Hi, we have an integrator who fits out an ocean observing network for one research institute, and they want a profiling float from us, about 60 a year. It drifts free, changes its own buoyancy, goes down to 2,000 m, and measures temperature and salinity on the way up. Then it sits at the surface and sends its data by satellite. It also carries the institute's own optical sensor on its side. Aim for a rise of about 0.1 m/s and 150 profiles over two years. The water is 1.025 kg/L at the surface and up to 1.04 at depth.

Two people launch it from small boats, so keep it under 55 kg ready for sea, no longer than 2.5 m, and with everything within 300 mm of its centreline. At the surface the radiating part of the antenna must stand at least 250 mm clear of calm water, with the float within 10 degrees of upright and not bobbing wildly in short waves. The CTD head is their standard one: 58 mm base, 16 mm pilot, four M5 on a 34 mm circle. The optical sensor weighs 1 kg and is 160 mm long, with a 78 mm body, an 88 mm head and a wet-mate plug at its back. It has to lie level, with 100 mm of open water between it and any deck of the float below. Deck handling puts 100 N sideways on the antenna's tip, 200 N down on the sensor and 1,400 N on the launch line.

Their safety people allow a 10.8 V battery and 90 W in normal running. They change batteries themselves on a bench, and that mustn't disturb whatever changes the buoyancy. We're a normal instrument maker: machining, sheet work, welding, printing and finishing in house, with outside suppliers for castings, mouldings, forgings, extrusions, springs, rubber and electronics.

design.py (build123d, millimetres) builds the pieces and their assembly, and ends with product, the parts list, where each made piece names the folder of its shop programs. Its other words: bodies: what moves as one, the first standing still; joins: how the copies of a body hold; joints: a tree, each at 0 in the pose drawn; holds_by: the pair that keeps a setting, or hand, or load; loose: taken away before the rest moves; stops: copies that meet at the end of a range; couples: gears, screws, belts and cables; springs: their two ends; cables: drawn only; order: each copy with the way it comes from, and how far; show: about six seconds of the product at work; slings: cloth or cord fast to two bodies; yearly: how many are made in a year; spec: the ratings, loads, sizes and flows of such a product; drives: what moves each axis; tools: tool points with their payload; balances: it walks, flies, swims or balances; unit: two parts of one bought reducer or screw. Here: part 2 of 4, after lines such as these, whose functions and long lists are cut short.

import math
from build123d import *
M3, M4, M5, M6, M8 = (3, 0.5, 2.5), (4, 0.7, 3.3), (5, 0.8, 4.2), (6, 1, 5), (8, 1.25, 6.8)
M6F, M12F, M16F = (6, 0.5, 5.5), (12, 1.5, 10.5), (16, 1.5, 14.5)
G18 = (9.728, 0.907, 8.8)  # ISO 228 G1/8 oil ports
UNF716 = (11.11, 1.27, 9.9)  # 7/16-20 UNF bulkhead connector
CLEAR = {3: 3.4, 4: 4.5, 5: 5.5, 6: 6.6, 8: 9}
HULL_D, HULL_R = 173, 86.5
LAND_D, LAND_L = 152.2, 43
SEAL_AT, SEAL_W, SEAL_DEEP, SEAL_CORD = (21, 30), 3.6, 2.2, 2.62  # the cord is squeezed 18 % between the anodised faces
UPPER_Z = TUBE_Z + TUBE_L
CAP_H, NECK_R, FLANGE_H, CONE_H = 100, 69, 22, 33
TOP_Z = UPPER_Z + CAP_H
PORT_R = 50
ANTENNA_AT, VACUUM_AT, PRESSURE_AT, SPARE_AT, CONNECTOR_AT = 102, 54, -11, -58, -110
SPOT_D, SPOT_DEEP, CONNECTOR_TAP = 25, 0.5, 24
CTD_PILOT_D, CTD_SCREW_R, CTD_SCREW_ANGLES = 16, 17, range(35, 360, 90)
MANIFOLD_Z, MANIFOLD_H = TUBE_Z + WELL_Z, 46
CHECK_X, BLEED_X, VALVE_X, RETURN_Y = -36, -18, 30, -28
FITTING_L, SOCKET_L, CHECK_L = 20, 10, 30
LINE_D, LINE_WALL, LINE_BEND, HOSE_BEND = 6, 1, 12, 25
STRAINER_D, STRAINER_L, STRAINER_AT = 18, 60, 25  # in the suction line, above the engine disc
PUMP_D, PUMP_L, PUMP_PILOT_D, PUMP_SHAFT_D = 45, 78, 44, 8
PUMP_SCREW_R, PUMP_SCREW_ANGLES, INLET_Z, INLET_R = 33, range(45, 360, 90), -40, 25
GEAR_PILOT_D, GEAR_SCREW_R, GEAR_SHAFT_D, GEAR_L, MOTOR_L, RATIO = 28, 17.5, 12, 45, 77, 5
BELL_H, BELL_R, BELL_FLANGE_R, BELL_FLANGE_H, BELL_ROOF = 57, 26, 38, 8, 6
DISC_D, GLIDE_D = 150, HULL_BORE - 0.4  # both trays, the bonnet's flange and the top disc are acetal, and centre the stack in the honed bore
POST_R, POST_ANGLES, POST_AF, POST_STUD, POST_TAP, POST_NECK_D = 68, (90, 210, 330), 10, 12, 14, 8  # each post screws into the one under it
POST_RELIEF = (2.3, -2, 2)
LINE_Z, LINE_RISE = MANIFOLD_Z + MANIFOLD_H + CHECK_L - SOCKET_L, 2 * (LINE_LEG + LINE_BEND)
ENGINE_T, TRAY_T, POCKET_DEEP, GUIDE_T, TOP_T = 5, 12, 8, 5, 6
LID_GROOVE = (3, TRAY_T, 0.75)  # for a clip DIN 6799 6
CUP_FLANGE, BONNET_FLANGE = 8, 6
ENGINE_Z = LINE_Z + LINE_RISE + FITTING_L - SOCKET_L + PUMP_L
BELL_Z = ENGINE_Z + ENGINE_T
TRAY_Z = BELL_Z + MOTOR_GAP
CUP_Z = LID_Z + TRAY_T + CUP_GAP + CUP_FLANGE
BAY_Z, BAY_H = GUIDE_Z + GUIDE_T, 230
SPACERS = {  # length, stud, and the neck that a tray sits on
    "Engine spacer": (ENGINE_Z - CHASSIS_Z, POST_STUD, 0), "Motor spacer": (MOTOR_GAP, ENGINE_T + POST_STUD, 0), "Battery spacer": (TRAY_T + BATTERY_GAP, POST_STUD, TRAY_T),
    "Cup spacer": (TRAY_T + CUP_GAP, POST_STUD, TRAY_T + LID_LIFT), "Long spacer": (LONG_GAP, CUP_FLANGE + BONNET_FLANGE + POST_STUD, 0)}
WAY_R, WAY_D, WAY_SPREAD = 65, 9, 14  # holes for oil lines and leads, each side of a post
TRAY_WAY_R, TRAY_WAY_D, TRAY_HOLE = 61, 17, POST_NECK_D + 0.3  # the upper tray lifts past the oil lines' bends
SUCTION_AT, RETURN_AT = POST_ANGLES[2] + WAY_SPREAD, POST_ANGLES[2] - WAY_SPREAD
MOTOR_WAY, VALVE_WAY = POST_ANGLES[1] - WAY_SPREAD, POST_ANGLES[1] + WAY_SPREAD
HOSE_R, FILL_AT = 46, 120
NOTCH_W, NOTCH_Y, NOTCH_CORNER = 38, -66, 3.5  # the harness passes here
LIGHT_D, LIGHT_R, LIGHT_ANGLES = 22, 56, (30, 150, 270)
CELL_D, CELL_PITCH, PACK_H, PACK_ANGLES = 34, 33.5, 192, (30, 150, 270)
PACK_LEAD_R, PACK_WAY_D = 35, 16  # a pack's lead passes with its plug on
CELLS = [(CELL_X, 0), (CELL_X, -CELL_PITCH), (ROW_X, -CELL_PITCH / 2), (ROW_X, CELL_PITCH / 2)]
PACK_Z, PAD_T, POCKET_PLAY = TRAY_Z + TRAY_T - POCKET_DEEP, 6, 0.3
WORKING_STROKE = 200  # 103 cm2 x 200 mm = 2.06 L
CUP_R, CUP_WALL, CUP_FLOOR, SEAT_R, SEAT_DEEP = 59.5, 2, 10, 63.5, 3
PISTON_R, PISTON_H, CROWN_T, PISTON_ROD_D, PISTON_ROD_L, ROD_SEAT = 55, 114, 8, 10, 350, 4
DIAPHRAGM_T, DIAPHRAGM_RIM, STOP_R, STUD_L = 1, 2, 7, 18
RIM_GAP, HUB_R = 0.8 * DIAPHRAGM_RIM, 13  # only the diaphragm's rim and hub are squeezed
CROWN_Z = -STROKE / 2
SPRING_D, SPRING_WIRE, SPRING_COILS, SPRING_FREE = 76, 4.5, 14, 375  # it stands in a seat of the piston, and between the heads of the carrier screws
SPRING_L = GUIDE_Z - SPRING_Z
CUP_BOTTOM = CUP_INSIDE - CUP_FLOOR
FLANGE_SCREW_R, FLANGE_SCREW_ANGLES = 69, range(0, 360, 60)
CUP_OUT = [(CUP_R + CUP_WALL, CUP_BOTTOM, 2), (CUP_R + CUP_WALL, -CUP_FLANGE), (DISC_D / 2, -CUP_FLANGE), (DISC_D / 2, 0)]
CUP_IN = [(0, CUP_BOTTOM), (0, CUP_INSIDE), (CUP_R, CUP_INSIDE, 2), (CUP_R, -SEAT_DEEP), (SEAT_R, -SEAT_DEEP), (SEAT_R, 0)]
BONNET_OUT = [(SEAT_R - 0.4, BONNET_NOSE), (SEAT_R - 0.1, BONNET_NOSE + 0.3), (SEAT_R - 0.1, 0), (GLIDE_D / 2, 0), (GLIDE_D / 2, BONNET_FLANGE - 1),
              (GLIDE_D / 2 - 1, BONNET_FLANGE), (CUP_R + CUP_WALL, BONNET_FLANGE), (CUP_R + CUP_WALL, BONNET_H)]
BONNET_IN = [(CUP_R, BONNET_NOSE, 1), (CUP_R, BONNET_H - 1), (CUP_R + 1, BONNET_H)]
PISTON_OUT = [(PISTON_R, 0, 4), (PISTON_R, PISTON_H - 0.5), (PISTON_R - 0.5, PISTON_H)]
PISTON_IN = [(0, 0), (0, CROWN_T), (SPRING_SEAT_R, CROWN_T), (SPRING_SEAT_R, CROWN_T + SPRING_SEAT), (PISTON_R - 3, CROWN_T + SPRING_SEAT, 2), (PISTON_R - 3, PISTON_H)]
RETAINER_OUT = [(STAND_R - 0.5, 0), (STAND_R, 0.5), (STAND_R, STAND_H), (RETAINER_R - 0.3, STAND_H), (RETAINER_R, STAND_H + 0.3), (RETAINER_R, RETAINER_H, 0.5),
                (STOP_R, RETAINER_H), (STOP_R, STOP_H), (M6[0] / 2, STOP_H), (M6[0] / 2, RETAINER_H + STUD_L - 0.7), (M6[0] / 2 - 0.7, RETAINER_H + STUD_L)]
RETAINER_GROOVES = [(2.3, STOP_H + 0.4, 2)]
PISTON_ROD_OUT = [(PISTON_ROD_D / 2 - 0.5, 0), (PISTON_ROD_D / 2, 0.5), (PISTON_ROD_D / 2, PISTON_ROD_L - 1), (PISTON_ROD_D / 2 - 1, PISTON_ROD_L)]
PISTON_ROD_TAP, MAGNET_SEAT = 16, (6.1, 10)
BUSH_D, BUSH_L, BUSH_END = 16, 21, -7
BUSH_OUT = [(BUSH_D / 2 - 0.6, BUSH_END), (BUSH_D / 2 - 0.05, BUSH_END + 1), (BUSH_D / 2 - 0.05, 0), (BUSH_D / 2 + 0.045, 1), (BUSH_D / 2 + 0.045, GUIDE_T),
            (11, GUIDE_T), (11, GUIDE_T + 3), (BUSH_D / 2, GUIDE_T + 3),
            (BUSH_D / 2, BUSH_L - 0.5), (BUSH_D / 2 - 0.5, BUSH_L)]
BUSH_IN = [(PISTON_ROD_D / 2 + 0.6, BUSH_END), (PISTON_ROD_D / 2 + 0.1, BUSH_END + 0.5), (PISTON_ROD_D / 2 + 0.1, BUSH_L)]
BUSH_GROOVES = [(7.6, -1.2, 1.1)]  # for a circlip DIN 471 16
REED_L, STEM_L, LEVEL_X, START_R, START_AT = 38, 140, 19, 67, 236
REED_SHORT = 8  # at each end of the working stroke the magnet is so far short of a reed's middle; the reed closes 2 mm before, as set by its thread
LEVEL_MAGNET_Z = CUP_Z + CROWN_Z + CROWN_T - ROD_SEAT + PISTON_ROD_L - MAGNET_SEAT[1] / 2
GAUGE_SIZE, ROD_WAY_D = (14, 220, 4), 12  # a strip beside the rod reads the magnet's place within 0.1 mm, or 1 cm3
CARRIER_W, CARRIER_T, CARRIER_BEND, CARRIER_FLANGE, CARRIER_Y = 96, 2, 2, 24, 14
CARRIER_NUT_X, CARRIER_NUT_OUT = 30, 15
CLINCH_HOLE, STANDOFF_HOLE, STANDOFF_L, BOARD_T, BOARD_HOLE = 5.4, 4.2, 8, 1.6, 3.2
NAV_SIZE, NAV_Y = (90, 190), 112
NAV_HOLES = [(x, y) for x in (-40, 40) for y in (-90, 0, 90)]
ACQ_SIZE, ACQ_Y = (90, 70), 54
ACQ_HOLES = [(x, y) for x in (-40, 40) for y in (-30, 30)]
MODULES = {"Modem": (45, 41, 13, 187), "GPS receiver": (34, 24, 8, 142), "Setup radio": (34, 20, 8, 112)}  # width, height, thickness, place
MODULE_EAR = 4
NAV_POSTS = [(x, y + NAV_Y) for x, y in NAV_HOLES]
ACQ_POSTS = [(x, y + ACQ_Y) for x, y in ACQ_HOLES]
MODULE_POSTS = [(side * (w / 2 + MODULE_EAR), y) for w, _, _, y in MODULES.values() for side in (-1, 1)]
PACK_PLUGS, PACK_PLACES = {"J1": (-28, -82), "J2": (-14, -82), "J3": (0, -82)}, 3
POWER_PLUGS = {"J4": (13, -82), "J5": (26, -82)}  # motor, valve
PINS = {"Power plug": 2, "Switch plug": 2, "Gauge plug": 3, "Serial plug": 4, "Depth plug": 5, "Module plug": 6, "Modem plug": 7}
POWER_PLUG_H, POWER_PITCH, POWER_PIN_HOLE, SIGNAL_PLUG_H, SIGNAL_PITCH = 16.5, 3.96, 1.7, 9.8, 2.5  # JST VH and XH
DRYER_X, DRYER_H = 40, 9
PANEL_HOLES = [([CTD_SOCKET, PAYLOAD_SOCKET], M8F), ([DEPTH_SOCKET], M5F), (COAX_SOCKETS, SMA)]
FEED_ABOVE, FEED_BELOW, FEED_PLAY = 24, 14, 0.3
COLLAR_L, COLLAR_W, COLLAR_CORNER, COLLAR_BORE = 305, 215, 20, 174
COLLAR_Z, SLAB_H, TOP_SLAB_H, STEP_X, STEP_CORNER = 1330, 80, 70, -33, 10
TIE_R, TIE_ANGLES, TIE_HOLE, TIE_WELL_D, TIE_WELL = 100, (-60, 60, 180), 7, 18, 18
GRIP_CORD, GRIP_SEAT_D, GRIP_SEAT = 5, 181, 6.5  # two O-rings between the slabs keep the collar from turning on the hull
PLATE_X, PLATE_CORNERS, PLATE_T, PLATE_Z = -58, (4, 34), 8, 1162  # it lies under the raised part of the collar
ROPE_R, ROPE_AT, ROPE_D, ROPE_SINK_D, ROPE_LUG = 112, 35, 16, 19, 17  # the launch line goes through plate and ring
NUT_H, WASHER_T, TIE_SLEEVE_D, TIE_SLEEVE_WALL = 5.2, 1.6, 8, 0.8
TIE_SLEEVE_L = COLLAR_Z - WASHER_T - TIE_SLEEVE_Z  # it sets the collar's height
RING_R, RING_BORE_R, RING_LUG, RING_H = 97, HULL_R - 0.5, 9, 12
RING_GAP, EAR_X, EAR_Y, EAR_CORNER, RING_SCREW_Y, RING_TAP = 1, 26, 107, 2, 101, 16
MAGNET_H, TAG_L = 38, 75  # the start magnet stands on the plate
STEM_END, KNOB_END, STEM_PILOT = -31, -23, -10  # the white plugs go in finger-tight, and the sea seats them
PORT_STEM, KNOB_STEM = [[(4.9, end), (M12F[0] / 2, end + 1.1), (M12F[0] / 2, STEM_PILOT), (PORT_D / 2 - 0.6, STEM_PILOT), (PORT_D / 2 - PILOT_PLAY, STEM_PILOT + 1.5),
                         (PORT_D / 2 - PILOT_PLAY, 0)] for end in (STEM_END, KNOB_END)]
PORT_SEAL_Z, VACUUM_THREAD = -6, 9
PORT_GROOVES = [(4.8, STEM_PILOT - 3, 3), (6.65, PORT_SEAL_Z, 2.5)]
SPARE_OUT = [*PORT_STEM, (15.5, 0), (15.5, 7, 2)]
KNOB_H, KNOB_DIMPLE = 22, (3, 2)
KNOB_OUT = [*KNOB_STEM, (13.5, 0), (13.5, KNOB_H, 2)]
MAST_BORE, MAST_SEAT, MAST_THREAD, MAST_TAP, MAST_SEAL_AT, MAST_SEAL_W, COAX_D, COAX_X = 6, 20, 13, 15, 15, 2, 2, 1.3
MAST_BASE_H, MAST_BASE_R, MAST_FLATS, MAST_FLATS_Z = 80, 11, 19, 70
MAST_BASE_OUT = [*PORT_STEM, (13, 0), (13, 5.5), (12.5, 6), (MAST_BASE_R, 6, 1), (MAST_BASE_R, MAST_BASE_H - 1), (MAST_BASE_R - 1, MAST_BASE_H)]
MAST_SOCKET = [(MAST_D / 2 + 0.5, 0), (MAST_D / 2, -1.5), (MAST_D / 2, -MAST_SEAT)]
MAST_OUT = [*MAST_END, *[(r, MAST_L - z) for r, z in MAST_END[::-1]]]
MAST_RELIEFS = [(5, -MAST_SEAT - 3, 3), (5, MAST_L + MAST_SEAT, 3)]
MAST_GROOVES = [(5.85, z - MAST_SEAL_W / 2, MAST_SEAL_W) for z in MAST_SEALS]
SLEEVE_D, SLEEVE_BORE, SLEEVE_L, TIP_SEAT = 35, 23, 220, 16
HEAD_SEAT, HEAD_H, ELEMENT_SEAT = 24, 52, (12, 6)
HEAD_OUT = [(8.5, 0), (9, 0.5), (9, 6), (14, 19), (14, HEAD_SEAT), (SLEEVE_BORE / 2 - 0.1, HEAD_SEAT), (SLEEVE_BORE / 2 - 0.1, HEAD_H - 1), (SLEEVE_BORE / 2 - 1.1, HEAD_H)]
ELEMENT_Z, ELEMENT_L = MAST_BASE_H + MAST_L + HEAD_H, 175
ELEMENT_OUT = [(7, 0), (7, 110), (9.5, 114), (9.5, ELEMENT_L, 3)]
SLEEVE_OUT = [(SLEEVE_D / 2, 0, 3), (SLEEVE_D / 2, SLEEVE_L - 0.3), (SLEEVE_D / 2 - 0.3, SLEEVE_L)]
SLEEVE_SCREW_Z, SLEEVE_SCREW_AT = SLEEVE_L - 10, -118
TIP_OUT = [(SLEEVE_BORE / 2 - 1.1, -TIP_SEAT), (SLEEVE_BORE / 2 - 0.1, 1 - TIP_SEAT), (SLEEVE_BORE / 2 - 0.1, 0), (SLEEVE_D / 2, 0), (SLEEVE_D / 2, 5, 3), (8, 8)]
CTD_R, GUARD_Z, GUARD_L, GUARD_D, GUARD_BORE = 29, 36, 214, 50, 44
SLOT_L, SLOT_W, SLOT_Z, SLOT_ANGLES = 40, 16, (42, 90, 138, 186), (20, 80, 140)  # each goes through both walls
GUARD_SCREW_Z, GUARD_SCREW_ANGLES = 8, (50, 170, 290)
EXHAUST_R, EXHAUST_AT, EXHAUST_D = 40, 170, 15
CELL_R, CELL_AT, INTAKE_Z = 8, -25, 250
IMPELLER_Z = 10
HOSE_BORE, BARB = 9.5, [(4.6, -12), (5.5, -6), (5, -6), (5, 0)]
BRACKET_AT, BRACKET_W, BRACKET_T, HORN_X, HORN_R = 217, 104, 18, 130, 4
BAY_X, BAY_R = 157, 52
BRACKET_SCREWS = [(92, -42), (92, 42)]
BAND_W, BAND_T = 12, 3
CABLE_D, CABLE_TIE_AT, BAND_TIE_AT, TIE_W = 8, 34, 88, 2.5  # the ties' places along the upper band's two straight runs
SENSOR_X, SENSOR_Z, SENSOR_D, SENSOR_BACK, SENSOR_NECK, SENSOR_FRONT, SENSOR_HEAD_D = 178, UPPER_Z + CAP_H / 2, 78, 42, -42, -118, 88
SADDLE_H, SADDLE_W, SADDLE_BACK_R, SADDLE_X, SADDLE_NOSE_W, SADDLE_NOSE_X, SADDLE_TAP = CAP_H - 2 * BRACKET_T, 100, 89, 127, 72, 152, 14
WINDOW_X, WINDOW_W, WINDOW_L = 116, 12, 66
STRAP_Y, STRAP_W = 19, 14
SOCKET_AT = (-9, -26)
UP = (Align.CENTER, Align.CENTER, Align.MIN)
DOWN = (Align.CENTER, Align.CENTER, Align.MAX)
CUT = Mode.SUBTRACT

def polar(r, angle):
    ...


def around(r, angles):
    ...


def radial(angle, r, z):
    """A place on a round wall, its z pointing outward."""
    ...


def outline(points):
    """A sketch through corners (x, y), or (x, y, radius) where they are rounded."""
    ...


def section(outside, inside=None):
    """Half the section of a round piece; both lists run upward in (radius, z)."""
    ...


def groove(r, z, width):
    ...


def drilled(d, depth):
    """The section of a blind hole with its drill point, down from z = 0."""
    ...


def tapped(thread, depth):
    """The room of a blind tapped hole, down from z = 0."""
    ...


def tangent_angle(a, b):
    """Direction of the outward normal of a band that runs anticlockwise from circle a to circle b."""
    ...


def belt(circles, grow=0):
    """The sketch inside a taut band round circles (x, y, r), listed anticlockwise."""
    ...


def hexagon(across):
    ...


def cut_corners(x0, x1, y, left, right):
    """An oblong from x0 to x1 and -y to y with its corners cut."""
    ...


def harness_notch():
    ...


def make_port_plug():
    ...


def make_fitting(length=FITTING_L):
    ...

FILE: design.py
def make_motor_rotor():
    top = GEAR_L + MOTOR_L
    with BuildPart() as rotor:
        revolve(section([(4, 26.2), (4, 37.5), (3, 37.5), (3, GEAR_L + 8.1), (13, GEAR_L + 8.1), (13, top - 10.1), (3, top - 10.1), (3, top - 3.5)]), Axis.Z)
    return rotor.part


INLET_XY, STRAINER_Z = polar(HOSE_R, SUCTION_AT), BELL_Z + STRAINER_AT
INLET_LINE_Z = ENGINE_Z + INLET_Z + 24 - SOCKET_L
CUP_SOCKET_Z = CUP_Z + CUP_BOTTOM - FITTING_L + SOCKET_L


def oil_line(points, bend):
    with BuildPart() as line:
        with BuildLine() as way:
            FilletPolyline(points, radius=bend)
        with BuildSketch(Plane(points[0], z_dir=(0, 0, 1))):
            Circle(LINE_D / 2)
            Circle(LINE_D / 2 - LINE_WALL, mode=CUT)
        sweep(path=way.wire())
    return line.part


def make_pressure_line():
    return oil_line([(0, 0, 0), (0, 0, LINE_RISE / 2), (-CHECK_X, 0, LINE_RISE / 2), (-CHECK_X, 0, LINE_RISE)], LINE_BEND)


def up_to_cup(angle):
    return [(*polar(WAY_R, angle), CUP_SOCKET_Z - 48), (*polar(HOSE_R, angle), CUP_SOCKET_Z - 21), (*polar(HOSE_R, angle), CUP_SOCKET_Z)]


def make_inlet_line():
    return make_ring(LINE_D - 2 * LINE_WALL, LINE_D, STRAINER_Z + SOCKET_L - INLET_LINE_Z)


def make_suction_line():
    return oil_line([(*INLET_XY, STRAINER_Z + STRAINER_L - SOCKET_L), (*INLET_XY, TRAY_Z - 80), (*polar(WAY_R, SUCTION_AT), TRAY_Z - 40), *up_to_cup(SUCTION_AT)], HOSE_BEND)


def make_return_line():
    z = MANIFOLD_Z + MANIFOLD_H + FITTING_L - SOCKET_L
    return oil_line([(VALVE_X, RETURN_Y, z), (VALVE_X, RETURN_Y, z + 40), (*polar(WAY_R, RETURN_AT), z + 85), *up_to_cup(RETURN_AT)], HOSE_BEND)


# ================================================================ chassis and batteries
def spacer_outline(name):
    """Stud, neck and chamfered hexagon of a post, from the face that it stands on."""
    length, stud, neck = SPACERS[name]
    flat, corner = POST_AF / 2, 0.6 * POST_AF
    necked = [(POST_NECK_D / 2 - 0.3, 0), (POST_NECK_D / 2, 0.3), (POST_NECK_D / 2, neck)] if neck else []
    return [(M6[0] / 2 - 0.7, -stud), (M6[0] / 2, 0.7 - stud), (M6[0] / 2, 0), *necked, (flat, neck), (corner, neck + 0.6), (corner, length - 0.6), (flat, length)]


def spacer(name, clip=False):
    length, stud, _ = SPACERS[name]
    with BuildPart() as post:
        extrude(Plane.XY.offset(-stud) * hexagon(POST_AF), stud + length)
        revolve(section(spacer_outline(name)), Axis.Z, mode=Mode.INTERSECT)
        revolve(groove(*POST_RELIEF), Axis.Z, mode=CUT)
        if clip:
            revolve(groove(*LID_GROOVE), Axis.Z, mode=CUT)
        with Locations((0, 0, length)):
            add(tapped(M6, POST_TAP), mode=CUT)
    return post.part


def make_engine_spacer():
    return spacer("Engine spacer")


def make_motor_spacer():
    return spacer("Motor spacer")


def make_long_spacer():
    return spacer("Long spacer")


def make_battery_spacer():
    return spacer("Battery spacer")


def make_cup_spacer():
    return spacer("Cup spacer", clip=True)


def make_lid_clip():
    with BuildPart() as clip:
        with BuildSketch():
            Circle(6)
            Circle(LID_GROOVE[0], mode=CUT)
            Rectangle(7, 5.2, align=(Align.MAX, Align.CENTER), mode=CUT)
        extrude(amount=0.7)
    return clip.part


ENGINE_WAYS = [INLET_XY, *around(WAY_R, (RETURN_AT, VALVE_WAY))]


def make_engine_disc():
    with BuildPart() as disc:
        Cylinder(DISC_D / 2, ENGINE_T, align=UP)
        Hole(PUMP_PILOT_D / 2 + 0.25)
        with Locations(*around(POST_R, POST_ANGLES)):
            Hole(CLEAR[6] / 2)
        with Locations(*around(PUMP_SCREW_R, PUMP_SCREW_ANGLES)):
            Hole(CLEAR[5] / 2)
        with Locations(*ENGINE_WAYS):
            Hole(WAY_D / 2)
        with Locations(*around(LIGHT_R, LIGHT_ANGLES)):
            Hole(LIGHT_D / 2)
    return disc.part


def make_grommet():
    r = WAY_D / 2
    with BuildPart() as grommet:
        revolve(section([(r + 1.5, -1.5, 0.7), (r + 1.5, 0), (r, 0), (r, ENGINE_T), (r + 1.5, ENGINE_T), (r + 1.5, ENGINE_T + 1.5, 0.7)]), Axis.Z)
        Hole(LINE_D / 2)
    return grommet.part


def make_edge_strip():
    grip = GUIDE_T / 2 - 0.2
    with BuildPart() as strip:
        extrude(Plane.YZ * outline([(-1, -grip - 1.2, 0.8), (4, -grip - 1.2), (4, -grip), (0, -grip), (0, grip), (4, grip), (4, grip + 1.2), (-1, grip + 1.2, 0.8)]),
                NOTCH_W / 2 - NOTCH_CORNER - 0.5, both=True)
    return strip.part


OUTER_CELLS = [(*Vector(x, y).rotate(Axis.Z, a),)[:2] + (CELL_D / 2,) for a in PACK_ANGLES for x, y in CELLS[2:]]
TRAY_WAYS, PACK_WAYS = around(TRAY_WAY_R, [a + side * WAY_SPREAD for a in POST_ANGLES for side in (-1, 1)]), around(PACK_LEAD_R, PACK_ANGLES)


def make_battery_tray():
    with BuildPart() as tray:
        Cylinder(GLIDE_D / 2, TRAY_T, align=UP)
        extrude(Plane.XY.offset(TRAY_T) * belt(OUTER_CELLS, POCKET_PLAY), -POCKET_DEEP, mode=CUT)
        with Locations(*around(POST_R, POST_ANGLES)):
            Hole(TRAY_HOLE / 2)
        with Locations(*TRAY_WAYS):
            Hole(TRAY_WAY_D / 2)
        with Locations(*PACK_WAYS):
            Hole(PACK_WAY_D / 2)
    return tray.part


def make_battery_pad():
    with BuildPart() as pad:
        extrude(belt(OUTER_CELLS, POCKET_PLAY - 0.1), PAD_T)
        with Locations(*PACK_WAYS):
            Hole(PACK_WAY_D / 2)
    return pad.part


def make_battery_pack():
    with BuildPart() as pack:
        with BuildSketch():
            add(outline(CELLS))
            with Locations(*CELLS):
                Circle(CELL_D / 2)
        extrude(amount=PACK_H)
    return pack.part


CARRIER_SCREWS = [(x, side * (CARRIER_Y + CARRIER_NUT_OUT)) for side in (-1, 1) for x in (-CARRIER_NUT_X, CARRIER_NUT_X)]
REED_PLACES = [(LEVEL_X, 0), polar(START_R, START_AT)]


def make_guide_disc():
    with BuildPart() as disc:
        Cylinder(DISC_D / 2, GUIDE_T, align=UP)
        extrude(harness_notch(), GUIDE_T, mode=CUT)
        Hole(BUSH_D / 2)
        with Locations(*around(POST_R, POST_ANGLES)):
            Hole(CLEAR[6] / 2)
        with Locations(*CARRIER_SCREWS):
            Hole(CLEAR[4] / 2)
        with Locations(*REED_PLACES):
            Hole(M8[0] / 2)
    return disc.part


def make_top_disc():
    with BuildPart() as disc:
        with BuildSketch():
            Circle(GLIDE_D / 2)
        extrude(amount=TOP_T)
        Hole(ROD_WAY_D / 2)
        for places, (d, _) in PANEL_HOLES:
            with Locations(*places):
                Hole((d + FEED_PLAY) / 2)
        with Locations((-LEVEL_X, 0)):
            Hole((M8[0] + FEED_PLAY) / 2)
        with Locations(*CARRIER_SCREWS):
            Hole(CLEAR[4] / 2)
        with Locations((DRYER_X, 0)):
            Hole(M4[0] / 2)
    return disc.part


def make_feed_through(d, across):
    """A panel adapter with the cap's plug on it."""
    with BuildPart() as adapter:
        revolve(section([(d / 2 - 0.5, -FEED_BELOW), (d / 2, 0.5 - FEED_BELOW), (d / 2, 6), (across / 2, 6), (across / 2, 15), (d / 2, 15), (d / 2 - 1, FEED_ABOVE)]), Axis.Z)
        extrude(hexagon(across), 2.5)
    return adapter.part


def make_panel_nut(d, across):
    with BuildPart() as nut:
        extrude(hexagon(across), 2.5)
        Hole(d / 2)
    return nut.part


def make_desiccant():
    with BuildPart() as can:
        revolve(section([(20, 0), (20, DRYER_H, 2)], [(CLEAR[4] / 2, 0), (CLEAR[4] / 2, DRYER_H)]), Axis.Z)
        with Locations((0, 0, DRYER_H)):
            with PolarLocations(13, 8):
                Hole(2, 1)
    return can.part


# ================================================================ reservoir
def make_reservoir_cup():
    with BuildPart() as cup:
        revolve(section(CUP_OUT, CUP_IN), Axis.Z)
        extrude(harness_notch(), -CUP_FLANGE, mode=CUT)
        with Locations(*around(POST_R, POST_ANGLES)):
            Hole(CLEAR[6] / 2, CUP_FLANGE)
        with Locations(*around(FLANGE_SCREW_R, FLANGE_SCREW_ANGLES)):
            Hole(M4[0] / 2, CUP_FLANGE)
        with Locations(*around(HOSE_R, (SUCTION_AT, RETURN_AT, FILL_AT))):
            Hole(G18[0] / 2)
    return cup.part


def make_bonnet():
    with BuildPart() as bonnet:
        revolve(section(BONNET_OUT, BONNET_IN), Axis.Z)
        extrude(harness_notch(), BONNET_FLANGE, mode=CUT)
        with Locations(*around(POST_R, POST_ANGLES)):
            Hole(CLEAR[6] / 2)
        with Locations(*around(FLANGE_SCREW_R, FLANGE_SCREW_ANGLES)):
            Hole(CLEAR[4] / 2)
    return bonnet.part


def diaphragm_walls():
    """The oil side and the air side of the rolling diaphragm, from its centre to its rim."""
    # a polyester fabric is moulded into its air side
    t, fold = DIAPHRAGM_T, 3
    oil = [(STOP_R + 0.5, CROWN_Z - t), (PISTON_R + t, CROWN_Z - t, 4 + t), (PISTON_R + t, fold - t, 1.2), (CUP_R - t, fold - t, 1.2), (CUP_R - t, -SEAT_DEEP, 1), (SEAT_R - 0.4, -SEAT_DEEP)]
    hub = CROWN_Z - t + DIAPHRAGM_RIM
    air = [(STOP_R + 0.5, hub), (HUB_R - 1.5, hub), (HUB_R - 1.5, CROWN_Z), (PISTON_R, CROWN_Z, 4),
           (PISTON_R, fold, 1.2 + t), (CUP_R, fold, 1.2 + t), (CUP_R, DIAPHRAGM_RIM - SEAT_DEEP), (SEAT_R - 0.4, DIAPHRAGM_RIM - SEAT_DEEP)]
    return oil, air


def make_diaphragm():
    with BuildPart() as diaphragm:
        revolve(section(*diaphragm_walls()), Axis.Z)
    return diaphragm.part


def make_piston():
    with BuildPart() as piston:
        revolve(section(PISTON_OUT, PISTON_IN), Axis.Z)
        with Locations((0, 0, CROWN_T)):
            CounterBoreHole(CLEAR[6] / 2, PISTON_ROD_D / 2 + 0.1, ROD_SEAT, CROWN_T)
        Cylinder(HUB_R, RIM_GAP - DIAPHRAGM_T, align=UP, mode=CUT)
    return piston.part


def make_piston_spring():
    return make_ring(SPRING_D - 2 * SPRING_WIRE, SPRING_D, SPRING_L)


def make_retainer():
    with BuildPart() as retainer:
        revolve(section(RETAINER_OUT), Axis.Z)
        for g in RETAINER_GROOVES:
            revolve(groove(*g), Axis.Z, mode=CUT)
    return retainer.part


def make_piston_rod():
    with BuildPart() as rod:
        revolve(section(PISTON_ROD_OUT), Axis.Z)
        with Locations(Rot(180, 0, 0)):
            add(tapped(M6, PISTON_ROD_TAP), mode=CUT)
        with Locations((0, 0, PISTON_ROD_L)):
            Hole(MAGNET_SEAT[0] / 2, MAGNET_SEAT[1])
    return rod.part


def make_guide_bush():
    with BuildPart() as bush:
        revolve(section(BUSH_OUT, BUSH_IN), Axis.Z)
        for g in BUSH_GROOVES:
            revolve(groove(*g), Axis.Z, mode=CUT)
    return bush.part


def make_bush_clip():
    with BuildPart() as clip:
        with BuildSketch():
            with Locations((0.4, 0)):
                Circle(9.4)
            with Locations((-9, -2), (-9, 2)):
                Circle(2)
                Circle(0.85, mode=CUT)
            Circle(BUSH_GROOVES[0][0], mode=CUT)
            with Locations((-9, 0)):
                Rectangle(6, 1.2, mode=CUT)
        extrude(amount=1)
    return clip.part


def make_position_sensor():
    with BuildPart() as strip:
        Box(*GAUGE_SIZE, align=DOWN)
    return strip.part


def make_reed_switch(length):
    with BuildPart() as switch:
        revolve(section([(3.3, 0), (M8[0] / 2, 0.7), (M8[0] / 2, length)]), Axis.Z)
    return switch.part


# ================================================================ electronics; x across, y up, z out of the carrier
def carrier(posts):
    t, r = CARRIER_T, CARRIER_BEND
    channel = [(0, 0, r + t), (0, CARRIER_FLANGE), (t, CARRIER_FLANGE), (t, t, r), (BAY_H - t, t, r), (BAY_H - t, CARRIER_FLANGE), (BAY_H, CARRIER_FLANGE), (BAY_H, 0, r + t)]
    with BuildPart() as sheet:
        extrude(Plane.YZ * outline(channel), CARRIER_W / 2, both=True)
        with Locations(*posts):
            Hole(STANDOFF_HOLE / 2)
        with Locations(*[Pos(x, 0, CARRIER_NUT_OUT) * Rot(90, 0, 0) for x in (-CARRIER_NUT_X, CARRIER_NUT_X)]):
            Hole(CLINCH_HOLE / 2)
    return sheet.part


def make_front_carrier():
    return carrier(NAV_POSTS)


def make_rear_carrier():
    return carrier(ACQ_POSTS + MODULE_POSTS)


def board(size, holes):
    with BuildPart() as laminate:
        Box(*size, BOARD_T, align=UP)
        with Locations(*holes):
            Hole(BOARD_HOLE / 2)
    return laminate.part


def make_navigation_board():
    with BuildPart() as laminate:
        add(board(NAV_SIZE, NAV_HOLES))
        with Locations(*PACK_PLUGS.values()), GridLocations((PACK_PLACES - 1) * POWER_PITCH, 0, 2, 1):
            Hole(POWER_PIN_HOLE / 2)
        with Locations(*POWER_PLUGS.values()), GridLocations(POWER_PITCH, 0, 2, 1):
            Hole(POWER_PIN_HOLE / 2)
    return laminate.part


def make_acquisition_board():
    return board(ACQ_SIZE, ACQ_HOLES)


def make_module(name):
    width, height, thick, _ = MODULES[name]
    with BuildPart() as module:
        with BuildSketch():
            RectangleRounded(width + 4 * MODULE_EAR, 10, 2)
        extrude(amount=BOARD_T)
        with BuildSketch():
            RectangleRounded(width, height, 2)
        extrude(amount=thick)
        with Locations((-9, 0, thick)):
            Box(6, 12, 5, align=UP)
        with Locations((9, -5, thick), (9, 5, thick)):
            Cylinder(2.5, 5, align=UP)
        with GridLocations(width + 2 * MODULE_EAR, 0, 2, 1):
            Hole(BOARD_HOLE / 2)
    return module.part


def make_plug(pins, pitch, depth, height):
    """A keyed header with its plug in it."""
    width = (pins - 1) * pitch + 4
    with BuildPart() as plug:
        Box(width + 0.8, depth, 0.65 * height, align=UP)
        Box(width - 0.6, depth - 1.6, height, align=UP)
        with Locations((0, depth / 2 - 0.8, 0)):
            Box(width / 2, 1.6, 0.9 * height, align=UP)
    return plug.part


def signal_plug(name):
    return make_plug(PINS[name], SIGNAL_PITCH, 5.8, SIGNAL_PLUG_H)


# ================================================================ collar and damping plate
TIES = around(TIE_R, TIE_ANGLES)  # two rods run down to the clamp ring; the third only ties the slabs
ROPE = polar(ROPE_R, ROPE_AT)


def slab(x0, left, height, wells):
    with BuildPart() as foam:
        with BuildSketch():
            add(outline(cut_corners(x0, COLLAR_L / 2, COLLAR_W / 2, left, COLLAR_CORNER)))
            Circle(COLLAR_BORE / 2, mode=CUT)
        extrude(amount=height)
        with Locations(*TIES):
            Hole(TIE_HOLE / 2)
        with Locations(*[(x, y, height) for x, y in around(TIE_R, wells)]):
            Hole(TIE_WELL_D / 2, TIE_WELL)
    return foam.part


def make_collar_slab():
    with BuildPart() as foam:
        add(slab(-COLLAR_L / 2, COLLAR_CORNER, SLAB_H, TIE_ANGLES[2:]))
        Cylinder(GRIP_SEAT_D / 2, GRIP_SEAT, align=UP, mode=CUT)
    return foam.part


def make_collar_top():
    return slab(STEP_X, STEP_CORNER, TOP_SLAB_H, TIE_ANGLES[:2])


def make_well_plug():
    with BuildPart() as plug:
        revolve(section([(TIE_WELL_D / 2 - 0.3, -6), (TIE_WELL_D / 2 + 0.25, -4), (TIE_WELL_D / 2 + 0.25, 0)], [(TIE_WELL_D / 2 - 1.5, -6), (TIE_WELL_D / 2 - 1.5, -1.5), (0.5, -1.5), (0.5, 0)]), Axis.Z)
    return plug.part


def make_damping_plate():
    with BuildPart() as plate:
        extrude(outline(cut_corners(PLATE_X, COLLAR_L / 2, COLLAR_W / 2, *PLATE_CORNERS)), PLATE_T)
        Hole(COLLAR_BORE / 2)
        with Locations(*TIES[:2]):
            Hole(CLEAR[6] / 2)
        with Locations(ROPE):
            Hole(ROPE_D / 2)
    return plate.part


def make_tie_sleeve():
    return make_ring(TIE_SLEEVE_D - 2 * TIE_SLEEVE_WALL, TIE_SLEEVE_D, TIE_SLEEVE_L)


def ring_screws(x):
    """The places of both clamp screws in a half ring, their z toward the heads."""
    return [Pos(x, side * RING_SCREW_Y, RING_H / 2) * Rot(0, -90, 0) for side in (-1, 1)]


def half_ring(plan, side):
    """What lies of a plan on one side of the split, with its bore."""
    with BuildPart() as half:
        extrude(plan, RING_H)
        split(bisect_by=Plane.YZ.offset(side * RING_GAP / 2), keep=Keep.TOP if side > 0 else Keep.BOTTOM)
        Cylinder(RING_BORE_R, RING_H, align=UP, mode=CUT)
    return half.part


def ring_plan():
    ears = [(x, side * (EAR_Y - EAR_CORNER), EAR_CORNER) for x, side in ((EAR_X, 1), (-EAR_X, 1), (-EAR_X, -1), (EAR_X, -1))]
    return belt([*ears, (*TIES[0], RING_LUG), (0, 0, RING_R), (*ROPE, ROPE_LUG)])


def make_clamp_ring():
    with BuildPart() as ring:
        add(half_ring(ring_plan(), 1))
        with Locations(*TIES[:2]):
            Hole(M6[0] / 2)
        with Locations(Pos(*ROPE, RING_H), Pos(*ROPE, 0) * Rot(180, 0, 0)):
            CounterSinkHole(ROPE_D / 2, ROPE_SINK_D / 2, counter_sink_angle=90)
        with Locations(*ring_screws(RING_GAP / 2)):
            add(tapped(M6, RING_TAP), mode=CUT)
    return ring.part


def strap_plan():
    with BuildSketch() as plan:
        Circle(RING_R)
        Rectangle(2 * EAR_X, 2 * EAR_Y)
        fillet(plan.vertices().filter_by(lambda v: abs(abs(v.X) - EAR_X) < 0.01 and abs(v.Y) < RING_R), EAR_CORNER)
        chamfer(plan.vertices().filter_by(lambda v: abs(v.Y) > RING_R), 0.5)
    return plan.sketch


def make_clamp_strap():
    with BuildPart() as strap:
        add(half_ring(strap_plan(), -1))
        with Locations(*ring_screws(-EAR_X)):
            Hole(CLEAR[6] / 2)
    return strap.part


def on_hull(r, thick, angle, height):
    """A pad that lies on the round of the hull."""
    with BuildPart() as pad:
        revolve(Rot(0, 0, -angle / 2) * section([(r + thick, -height / 2), (r + thick, height / 2)], [(r, -height / 2), (r, height / 2)]), Axis.Z, angle)
    return pad.part


def make_magnet_patch():
    return on_hull(HULL_R, 2, 14, MAGNET_H - 4)


def make_start_magnet():
    with BuildPart() as magnet:
        add(on_hull(HULL_R + 2, 10, 14, MAGNET_H))
        with BuildSketch(Plane.XY.offset(MAGNET_H / 2 - 4)):
            with Locations(Pos(HULL_R + 9, 0) * Rot(0, 0, -60) * Pos(TAG_L / 2 - 4, 0)):
                SlotOverall(TAG_L, 24)
            Circle(HULL_R + 4, mode=CUT)
        extrude(amount=1)
    return magnet.part


# ================================================================ fittings on the cap
def port_fitting(outside):
    with BuildPart() as fitting:
        revolve(section(outside), Axis.Z)
        for g in PORT_GROOVES:
            revolve(groove(*g), Axis.Z, mode=CUT)
    return fitting.part


def make_spare_plug():
    return port_fitting(SPARE_OUT)


def make_vacuum_knob():
    with BuildPart() as knob:
        add(port_fitting(KNOB_OUT))
        revolve(Pos(0, 0, KNOB_H) * (Plane.XZ * outline([*drilled(*KNOB_DIMPLE), (0, 0)])), Axis.Z, mode=CUT)
    return knob.part


def make_vacuum_valve():
    with BuildPart() as valve:
        revolve(section([(M12F[0] / 2, -VACUUM_THREAD), (M12F[0] / 2, 0), (7, 0), (7, 10, 1)], [(1.5, -VACUUM_THREAD), (1.5, 10)]), Axis.Z)
        extrude(Plane.XY.offset(10) * hexagon(6), -4, mode=CUT)
    return valve.part


def make_pressure_sensor():
    with BuildPart() as sensor:
        add(port_fitting([*PORT_STEM, (10, 0), (10, 2.5, 1)]))
        with Locations((0, 0, STEM_END)):
            Cylinder(4.5, 22, align=DOWN)
        extrude(Plane.XY.offset(2.5) * hexagon(7), -3, mode=CUT)
        with Locations((0, 0, 0)):
            Hole(1, 6)
    return sensor.part


def mast_socket():
    """The room of the seat and the thread that take one end of the mast, down from z = 0."""
    with BuildPart() as room:
        revolve(section(MAST_SOCKET[::-1]), Axis.Z)
        add(tapped(M12F, MAST_SEAT + MAST_TAP))
    return room.part


def make_mast_base():
    with BuildPart() as base:
        add(port_fitting(MAST_BASE_OUT))
        Hole(MAST_BORE / 2)
        with Locations((0, 0, MAST_BASE_H)):
            add(mast_socket(), mode=CUT)
        with Locations(*[(side * (MAST_FLATS / 2 + 5), 0, MAST_FLATS_Z) for side in (-1, 1)]):
            Box(10, 30, MAST_BASE_H, align=UP, mode=CUT)
    return base.part

def make_mast():
    with BuildPart() as mast:
        revolve(section(MAST_OUT), Axis.Z)
        for g in MAST_RELIEFS + MAST_GROOVES:
            revolve(groove(*g), Axis.Z, mode=CUT)
        Hole(MAST_BORE / 2)
    return mast.part


def make_mast_head():
    with BuildPart() as head:
        revolve(section(HEAD_OUT), Axis.Z)
        with Locations((0, 0, HEAD_H)):
            CounterBoreHole(MAST_BORE / 2, ELEMENT_SEAT[0] / 2, ELEMENT_SEAT[1])
        with Locations(Rot(180, 0, 0)):
            add(mast_socket(), mode=CUT)
    return head.part


def make_antenna_sleeve():
    with BuildPart() as sleeve:
        revolve(section(SLEEVE_OUT), Axis.Z)
        Hole(SLEEVE_BORE / 2)
        with Locations(radial(SLEEVE_SCREW_AT, SLEEVE_D / 2, SLEEVE_SCREW_Z)):
            Hole(M3[0] / 2, 8)
    return sleeve.part


def make_antenna_tip():
    with BuildPart() as tip:
        revolve(section(TIP_OUT), Axis.Z)
    return tip.part


def make_antenna_element():
    r, deep = ELEMENT_SEAT[0] / 2 - 0.05, ELEMENT_SEAT[1]
    with BuildPart() as element:
        revolve(section([(r, -deep), (r, 0), *ELEMENT_OUT]), Axis.Z)
    return element.part


def make_lead_potting():
    """Epoxy round the two leads, from the base's stem to the element: it shuts the hull if the sleeve is lost."""
    with BuildPart() as plug:
        revolve(section([(MAST_BORE / 2, STEM_END), (MAST_BORE / 2, ELEMENT_Z - ELEMENT_SEAT[1])]), Axis.Z)
        with Locations((-COAX_X, 0), (COAX_X, 0)):
            Hole(COAX_D / 2)
    return plug.part


def make_sleeve_potting():
    top = HEAD_SEAT + SLEEVE_L - TIP_SEAT - HEAD_H
    with BuildPart() as fill:
        revolve(section([(SLEEVE_BORE / 2, 0), (SLEEVE_BORE / 2, top)], [*ELEMENT_OUT, (0, ELEMENT_L), (0, top)]), Axis.Z)
    return fill.part


def make_ctd_guard():
    with BuildPart() as guard:
        Cylinder(GUARD_D / 2, GUARD_L, align=UP)
        Hole(GUARD_BORE / 2)
        for angle in SLOT_ANGLES:
            with BuildSketch(Plane.YZ.rotated((0, 0, angle))):
                with Locations(*[(0, z) for z in SLOT_Z]):
                    SlotOverall(SLOT_L, SLOT_W, rotation=90)
            extrude(amount=GUARD_D, both=True, mode=CUT)
        with Locations(*[radial(a, GUARD_D / 2, GUARD_SCREW_Z) for a in GUARD_SCREW_ANGLES]):
            Hole(CLEAR[3] / 2, 5)
    return guard.part


def make_ctd():
    seat, cell, exhaust = GUARD_BORE / 2 - 0.1, polar(CELL_R, CELL_AT), polar(EXHAUST_R, EXHAUST_AT)
    outside = [(CTD_PILOT_D / 2 - 0.5, -6), (CTD_PILOT_D / 2 - 0.03, -5.5), (CTD_PILOT_D / 2 - 0.03, 0), (22, 0), (22, 1.5), (24.8, 1.5), (24.8, 0), (CTD_R, 0),
               (CTD_R, GUARD_Z, 2), (seat, GUARD_Z), (seat, GUARD_Z + 16, 1)]
    with BuildPart() as ctd:
        revolve(section(outside), Axis.Z)
        with Locations(Pos(*cell, GUARD_Z + 16) * Rot(0, 0, CELL_AT)):
            Cylinder(7, INTAKE_Z - GUARD_Z - 16, align=UP)
            with Locations((-5, 0, 0)):
                Box(26, 18, 150, align=UP)
            with Locations((-5, 0, 150)):
                Box(22, 20, 22, align=UP)
        with Locations(radial(EXHAUST_AT, EXHAUST_R, IMPELLER_Z + 5)):
            Cylinder(5, 14, align=DOWN)
        with Locations((*exhaust, IMPELLER_Z - 2)):
            Cylinder(6, 18, align=UP)
            with Locations(Pos(0, 0, 18) * FLIP):
                add(revolve(section(BARB), Axis.Z, mode=Mode.PRIVATE))
        # the water's way: intake, conductivity cell, pump, exhaust
        revolve(section([(2.03, IMPELLER_Z - 4), (2.03, IMPELLER_Z), (12, IMPELLER_Z), (12, IMPELLER_Z + 10)]), Axis.Z, mode=CUT)
        with Locations((*cell, IMPELLER_Z + 5), (*exhaust, IMPELLER_Z + 2)):
            Cylinder(2.5, INTAKE_Z, align=UP, mode=CUT)
        with Locations(radial(EXHAUST_AT, EXHAUST_R, IMPELLER_Z + 5)):
            Cylinder(2, EXHAUST_R - 8, align=DOWN, mode=CUT)
        with Locations(*[Pos(x, y, 0) * Rot(180, 0, 0) for x, y in around(CTD_SCREW_R, CTD_SCREW_ANGLES)]):
            add(tapped(M5, 9), mode=CUT)
        with Locations(*[radial(a, seat, GUARD_Z + GUARD_SCREW_Z) for a in GUARD_SCREW_ANGLES]):
            add(tapped(M3, 7), mode=CUT)
    return ctd.part


def make_ctd_impeller():
    with BuildPart() as impeller:
        revolve(section([(2, -3.9), (2, 0.1), (11.5, 0.1), (11.5, 2), (3, 2), (3, 9.9)]), Axis.Z)
        with Locations((0, 0, 2)):
            with PolarLocations(6.8, 6):
                Box(9, 1.2, 7, align=UP)
    return impeller.part


def make_exhaust_tube():
    with BuildPart() as tube:
        Cylinder(EXHAUST_D / 2, 64, align=UP)
        Hole(HOSE_BORE / 2)
    return tube.part


def make_antifoulant():
    with BuildPart() as holder:
        revolve(section([*BARB, (10.5, 0, 2), (10.5, 32, 2), *[(r, 32 - z) for r, z in BARB[::-1]]], [(3, -12), (3, 44)]), Axis.Z)
    return holder.part


def make_exhaust_tee():
    with BuildPart() as tee:
        revolve(section([*BARB, (7.5, 0), (7.5, 22), (6.5, 24), (6.5, 60, 2)], [(3, -12), (3, 54), (0, 54), (0, 60)]), Axis.Z)
        with Locations((0, 0, 52)):
            Cylinder(6, 22, rotation=(90, 0, 0))
            Cylinder(3.5, 22, rotation=(90, 0, 0), mode=CUT)
    return tee.part


def make_tube_tie():
    loop = [(EXHAUST_R, 0, EXHAUST_D / 2), (GUARD_BORE / 2 + 1.6, 3.3, 1.9), (GUARD_BORE / 2 + 1.6, -3.3, 1.9)]
    with BuildPart() as tie:
        extrude(belt(loop, 1), 2.4, both=True)
        extrude(belt(loop), 2.4, both=True, mode=CUT)
    return tie.part


def make_intake_cap():
    with BuildPart() as cap:
        revolve(section([(8.5, -10), (8.5, 13, 2)], [(6.8, -10), (6.8, 0), (0, 0), (0, 13)]), Axis.Z)
    return cap.part


def socket(neck):
    """Hexagon, neck and threaded nose of a wet-mate bulkhead connector."""
    with BuildPart() as body:
        extrude(hexagon(19), 6)
        Cylinder(7.75, 6 + neck, align=UP)
    return body.part


def make_bulkhead_connector():
    with BuildPart() as connector:
        add(socket(12))
        Cylinder(UNF716[0] / 2, 20, align=DOWN)
        revolve(section([(8.6, 0), (8.6, 1.35)], [(6.1, 0), (6.1, 1.35)]), Axis.Z, mode=CUT)
    return connector.part


def make_cable_plug():
    with BuildPart() as plug:
        revolve(section([(7.7, 0), (7.7, 18), (6, 18), (6, 32), (4.5, 42)]), Axis.Z)
    return plug.part


def make_locking_sleeve():
    with BuildPart() as sleeve:
        revolve(section([(11.5, -11, 1), (11.5, 30, 1)], [(7.75, -11), (7.75, 0), (7.9, 0), (7.9, 18), (6.3, 18), (6.3, 21), (9, 21), (9, 30)]), Axis.Z)
    return sleeve.part


# ================================================================ side sensor and its bracket
def bracket_plate(r):
    with BuildPart() as plate:
        with BuildSketch():
            add(outline([(0, -BRACKET_W / 2), (HORN_X, -BRACKET_W / 2, HORN_R), (HORN_X, BRACKET_W / 2, HORN_R), (0, BRACKET_W / 2)]))
            Circle(r, mode=CUT)
            with Locations((BAY_X, 0)):
                Circle(BAY_R, mode=CUT)
        extrude(amount=BRACKET_T)
        with Locations(*BRACKET_SCREWS):
            Hole(CLEAR[5] / 2)
    return plate.part


def make_upper_bracket():
    return bracket_plate(NECK_R)


def make_lower_bracket():
    return bracket_plate(HULL_R)


def saddle_plan():
    half = [(0, SADDLE_W / 2), (SADDLE_X, SADDLE_W / 2, 3), (SADDLE_X, SADDLE_NOSE_W / 2, 8.5), (SADDLE_NOSE_X, SADDLE_NOSE_W / 2)]
    with BuildSketch() as plan:
        add(outline([*[(x, -y, *r) for x, y, *r in half], *half[::-1]]))
        Circle(SADDLE_BACK_R, mode=CUT)
        with Locations((WINDOW_X, 0)):
            SlotOverall(WINDOW_L, WINDOW_W, rotation=90, mode=CUT)
    return plan.sketch


def make_saddle():
    with BuildPart() as saddle:
        extrude(saddle_plan(), SADDLE_H / 2, both=True)
        with Locations((SENSOR_X, 0, 0)):
            Cylinder(SENSOR_D / 2, SADDLE_W, rotation=(90, 0, 0), mode=CUT)
        with Locations(*[Rot(turn, 0, 0) * Pos(x, y, SADDLE_H / 2) for turn in (0, 180) for x, y in BRACKET_SCREWS]):
            add(tapped(M5, SADDLE_TAP), mode=CUT)
    return saddle.part


def band_circles(r):
    return [(0, 0, r), *[(HORN_X - HORN_R, side * (BRACKET_W / 2 - HORN_R), HORN_R) for side in (-1, 1)]]


def band(circles, width):
    with BuildPart() as loop:
        extrude(belt(circles, BAND_T), width / 2, both=True)
        extrude(belt(circles), width / 2, both=True, mode=CUT)
    return loop.part


def along_band(r, side, s):
    """A place on the outside of a band's straight run, s from where it leaves the cap."""
    cap, _, horn = band_circles(r)
    return Rot(0, 0, side * tangent_angle(horn, cap)) * Pos(r + BAND_T, -side * s, 0)


def make_band_ferrule():
    with BuildPart() as ferrule:
        Box(0.8, 28, BAND_W, align=(Align.MIN, Align.CENTER, Align.CENTER))
    return ferrule.part


def make_band_buckle():
    with BuildPart() as buckle:
        Box(1, 66, BAND_W - 3, align=(Align.MIN, Align.CENTER, Align.CENTER))
        with Locations((0, 6, 0)):
            Box(5, 22, BAND_W + 2, align=(Align.MIN, Align.CENTER, Align.CENTER))
        with Locations((5.5, 6, 0)):
            Cylinder(4.5, 26, rotation=(90, 0, 0))
        extrude(Plane.XZ.offset(-19) * Pos(5.5, 0) * hexagon(7), -5)
    return buckle.part


def band_tie(reach, round_too, head, tail):
    """A cable tie that lies on both edges of a band, reach from its middle; x points out of the band."""
    edges = [(x, side * reach, 0.45) for x, side in ((-0.3, 1), (0.3 - BAND_T, 1), (0.3 - BAND_T, -1), (-0.3, -1))]
    with BuildPart() as tie:
        with BuildSketch():
            add(belt([*round_too, *edges], 1))
            with Locations((head, reach + 2.5)):
                RectangleRounded(4.5, 4, 0.5)
                Rectangle(tail, 1, align=(Align.MAX, Align.CENTER))
            add(belt([*round_too, *edges]), mode=CUT)
        extrude(amount=TIE_W / 2, both=True)
    return tie.part


def make_band_tie():
    return band_tie(BAND_W / 2 - 0.3, [], -BAND_T / 2, 14)


def make_cable_tie():
    """It goes aslant round the level band and the upright cable."""
    return band_tie((BAND_W / 2) * math.sqrt(2) + TIE_W / 2 - 0.3, [(CABLE_D / 2, side * 3, CABLE_D / 2) for side in (-1, 1)], -BAND_T / 2, 4)


def make_sensor_strap():
    bar = WINDOW_X + WINDOW_W / 2
    return band([(SENSOR_X, 0, SENSOR_D / 2), (bar + 0.5, SADDLE_H / 2 - 0.5, 0.75), (bar + 0.5, 0.5 - SADDLE_H / 2, 0.75)], STRAP_W)


def make_side_sensor():
    with BuildPart() as sensor:
        revolve(section([(SENSOR_D / 2, SENSOR_NECK), (SENSOR_D / 2, SENSOR_BACK, 2)]), Axis.Z)
    return sensor.part


def make_sensor_head():
    with BuildPart() as head:
        revolve(section([(SENSOR_HEAD_D / 2, SENSOR_FRONT, 6), (SENSOR_HEAD_D / 2, SENSOR_NECK, 3)], [(27, SENSOR_FRONT), (27, SENSOR_FRONT + 6), (0, SENSOR_FRONT + 6), (0, SENSOR_NECK)]), Axis.Z)
    return head.part


def make_sensor_window():
    with BuildPart() as window:
        Cylinder(27, 4, align=DOWN)
    return window.part


def make_sensor_gland():
    with BuildPart() as gland:
        extrude(hexagon(18), 12)
    return gland.part


def make_sensor_socket():
    with BuildPart() as neck:
        revolve(section([(6, 0), (6, 4), (9, 4, 1), (9, 21), (7.75, 21), (7.75, 33)]), Axis.Z)
    return neck.part


# ================================================================ flags that come off before launch
RIBBON_W, RIBBON_T = 20, 0.8
# each tail: points along it, and how far it is rolled there from facing the front
UPPER_TAILS = [[(-1, 28, 2196, 20), (10, 22, 2178, 35), (22, 20, 2156, 65), (38, 20, 2130, 80), (47, 18, 2093, 88), (54, 16, 2045, 92), (68, 14, 2003, 95)],
               [(-12, 27, 2184, 60), (2, 13, 2152, 65), (22, 4, 2121, 75), (36, -4, 2075, 85), (41, -14, 2020, 90), (35, -22, 1998, 50), (10, -26, 1989, -20)]]
LOWER_TAILS = [[(8, 52, 2046, -30), (33, 52, 2038, -30), (58, 54, 2029, -35), (63, 56, 2004, -15), (38, 56, 1957, 0)],
               [(7, 40, 2036, 0), (22, 37, 2026, 0), (18, 35, 2004, 0), (10, 34, 1988, 0)]]
INTAKE_TAILS = [[(17, -5, 1959, -50), (42, -7, 1943, -60), (65, -2, 1917, -30), (86, 0, 1891, -30), (90, 4, 1860, 0), (80, 8, 1834, -10), (96, 10, 1824, -30), (127, 12, 1844, -15)],
                [(8, -13, 1958, 20), (26, -29, 1950, 20), (36, -32, 1912, -10), (50, -34, 1887, -30), (76, -36, 1854, -40), (108, -36, 1828, -10), (122, -36, 1797, 30), (123, -36, 1755, 60)]]


def ribbon(tail, origin):
    """Thin sections along a tail, for a loft."""
    points = [Vector(p[:3]) - Vector(origin) for p in tail]
    way, steps, sections = Edge.make_spline(points), 3 * (len(tail) - 1), []
    marks = [way.param_at_point(p) for p in points]
    for k in range(steps + 1):
        i = min(k // 3, len(tail) - 2)
        part = k / 3 - i
        u = marks[i] + (marks[i + 1] - marks[i]) * part
        along = way % u
        across = along.cross(Vector(0, -1, 0)).normalized().rotate(Axis((0, 0, 0), along), tail[i][3] + (tail[i + 1][3] - tail[i][3]) * part)
        sections.append(Face.make_rect(RIBBON_W * min(1, 0.2 + 0.27 * k), RIBBON_T, Plane(way @ u, across, along)))
    return sections


def flag(origin, r, height, tails):
    """A ribbon knotted round a rod of radius r."""
    with BuildPart() as tied:
        Cylinder(r + RIBBON_T, height)
        for tail in tails:
            with Locations(Vector(tail[0][:3]) - Vector(origin)):
                Sphere(5)
            loft(ribbon(tail, origin))
        Cylinder(r, 60, mode=CUT)
    return tied.part


ANTENNA_XY = polar(PORT_R, ANTENNA_AT)
UPPER_KNOT, LOWER_KNOT = (*ANTENNA_XY, 2188), (*ANTENNA_XY, 2038)
INTAKE_KNOT = (*polar(CELL_R, CELL_AT), TOP_Z + INTAKE_Z + 7)


def make_upper_flag():
    return flag(UPPER_KNOT, SLEEVE_D / 2, RIBBON_W, UPPER_TAILS)


def make_lower_flag():
    return flag(LOWER_KNOT, SLEEVE_D / 2, RIBBON_W + 8, LOWER_TAILS)


def make_intake_flag():
    return flag(INTAKE_KNOT, 8.5, 8, INTAKE_TAILS)


# ================================================================ standard parts
def shank(d, length):
    tip = min(0.12 * d, 0.6)
    return [(d / 2 - tip, -length), (d / 2, tip - length)]


def make_cap_screw(d, length):
    head, key = {3: (5.5, 2.5), 4: (7, 3), 5: (8.5, 4), 6: (10, 5)}[d]
    with BuildPart() as screw:
        revolve(section([*shank(d, length), (d / 2, 0), (head / 2, 0), (head / 2, 0.9 * d), (head / 2 - 0.08 * d, d)]), Axis.Z)
        extrude(Plane.XY.offset(d) * hexagon(key), -0.55 * d, mode=CUT)
    return screw.part


def make_sunk_screw(d, length):
    with BuildPart() as screw:
        revolve(section([*shank(d, length), (d / 2, -0.62 * d), (1.12 * d, 0)]), Axis.Z)
        extrude(hexagon({5: 3, 8: 5}[d]), -0.44 * d, mode=CUT)
    return screw.part


def make_button_screw(d, length):
    with BuildPart() as screw:
        revolve(section([*shank(d, length), (d / 2, 0), (0.95 * d, 0), (0.95 * d, 0.08 * d), (0.86 * d, 0.22 * d), (0.38 * d, 0.55 * d)]), Axis.Z)
        extrude(Plane.XY.offset(0.55 * d) * hexagon({3: 2, 5: 3}[d]), -0.35 * d, mode=CUT)
    return screw.part


def make_set_screw(d, length):
    with BuildPart() as screw:
        revolve(section([*shank(d, length), (d / 2, 0)]), Axis.Z)
        extrude(hexagon(d / 2), -0.39 * length, mode=CUT)
    return screw.part


def make_threaded_rod(length):
    with BuildPart() as rod:
        revolve(section([*shank(6, length), (3, 0)]), Axis.Z)
    return rod.part


def make_nut(d, height, locking=0):
    across = {6: 10, 8: 13}[d]
    with BuildPart() as nut:
        extrude(hexagon(across), height)
        revolve(section([(across / 2, 0), (0.58 * across, 0.1 * d), (0.58 * across, height - 0.1 * d), (across / 2, height)]), Axis.Z, mode=Mode.INTERSECT)
        if locking:
            revolve(section([(0.47 * across, height), (0.4 * across, height + locking)]), Axis.Z)
        Hole(d / 2)
    return nut.part


def make_ring(bore, outside, height):
    with BuildPart() as ring:
        Cylinder(outside / 2, height, align=UP)
        if bore:
            Hole(bore / 2)
    return ring.part


def make_clinch_nut():
    with BuildPart() as nut:
        revolve(section([(CLINCH_HOLE / 2, -0.9), (CLINCH_HOLE / 2, 0), (3.95, 0), (3.95, 2)], [(2, -0.9), (2, 2)]), Axis.Z)
    return nut.part


def make_o_ring(bore, cord):
    with BuildPart() as ring:
        Torus((bore + cord) / 2, cord / 2)
    return ring.part


# ================================================================ places in the float
FLIP = Rot(180, 0, 0)
MANIFOLD = Pos(0, 0, MANIFOLD_Z)
VALVE = Pos(VALVE_X, 0, MANIFOLD_Z + MANIFOLD_H)
GEARMOTOR = Pos(0, 0, BELL_Z + BELL_H)
CUP = Pos(0, 0, CUP_Z)
EMPTY_SWITCH = Pos(LEVEL_X, 0, LEVEL_MAGNET_Z - REED_SHORT - REED_L / 2)
FULL_SWITCH = Pos(-LEVEL_X, 0, LEVEL_MAGNET_Z + WORKING_STROKE + REED_SHORT + REED_L / 2) * FLIP
ON_TOP, UNDER_TOP = Pos(0, 0, BAY_Z + BAY_H + TOP_T), Pos(0, 0, BAY_Z + BAY_H) * FLIP
FRONT = Pos(0, -CARRIER_Y, BAY_Z) * Rot(90, 0, 0)
REAR = Rot(0, 0, 180) * FRONT
GAUGE = FRONT * Pos(0, BAY_H / 2, 0)
NAV = FRONT * Pos(0, NAV_Y, STANDOFF_L)
ACQ = REAR * Pos(0, ACQ_Y, STANDOFF_L)
TOP = Pos(0, 0, TOP_Z)
ANTENNA = Pos(*ANTENNA_XY, 0)
EXHAUST = TOP * Rot(0, 0, EXHAUST_AT) * Pos(EXHAUST_R, 0, 0)
BRACKET = Rot(0, 0, BRACKET_AT)
UPPER_BAND, LOWER_BAND = BRACKET * Pos(0, 0, TOP_Z - BAND_W / 2), BRACKET * Pos(0, 0, UPPER_Z + BAND_W / 2)
UPPER_BUCKLE, LOWER_BUCKLE = UPPER_BAND * along_band(NECK_R, 1, 84), LOWER_BAND * Pos(HORN_X + BAND_T, 12, 0)
CABLE_TIE = UPPER_BAND * along_band(NECK_R, 1, CABLE_TIE_AT)
SENSOR = BRACKET * Pos(SENSOR_X, 0, SENSOR_Z) * Rot(-90, 0, 0)
SENSOR_SOCKET = SENSOR * Pos(*SOCKET_AT, SENSOR_BACK)
CAP_SOCKET = Pos(*polar(PORT_R, CONNECTOR_AT), TOP_Z - SPOT_DEEP)
CAP_PLUG, SENSOR_PLUG = CAP_SOCKET * Pos(0, 0, 18), SENSOR_SOCKET * Pos(0, 0, 45)
TIE_FLOORS = (COLLAR_Z, COLLAR_Z, COLLAR_Z + TIE_WELL)
TIE_ROOFS = (COLLAR_Z + 2 * SLAB_H + TOP_SLAB_H - TIE_WELL,) * 2 + (COLLAR_Z + 2 * SLAB_H - TIE_WELL,)


def port(angle, z=0):
    return Pos(*polar(PORT_R, angle), TOP_Z + z)


def on_posts(z):
    return [Rot(0, 0, a) * Pos(POST_R, 0, z) for a in POST_ANGLES]


if __name__ == "__main__":
    sunk_m5x16, sunk_m5x12 = make_sunk_screw(5, 16), make_sunk_screw(5, 12)
    screw_m3x6, screw_m4x12, screw_m4x16 = make_cap_screw(3, 6), make_cap_screw(4, 12), make_cap_screw(4, 16)
    nut, lock_nut, washer = make_nut(6, NUT_H), make_nut(6, NUT_H, 1.8), make_ring(6.4, 12, WASHER_T)
    cap_seal = make_o_ring(LAND_D - SEAL_DEEP - SEAL_CORD, SEAL_CORD)  # stretched into its groove
    port_seal, standoff, clinch_nut = make_o_ring(13, 1.8), make_ring(3, STANDOFF_HOLE, STANDOFF_L), make_clinch_nut()
    fitting, port_plug, tray, thin_nut = make_fitting(), make_port_plug(), make_battery_tray(), make_nut(8, 4)
    collar_slab, pack, exhaust_tube = make_collar_slab(), make_battery_pack(), make_exhaust_tube()
    pack_plug = make_plug(PACK_PLACES, POWER_PITCH, 8, POWER_PLUG_H)
    power_plug, switch_plug, serial_plug = make_plug(PINS["Power plug"], POWER_PITCH, 8, POWER_PLUG_H), signal_plug("Switch plug"), signal_plug("Serial plug")
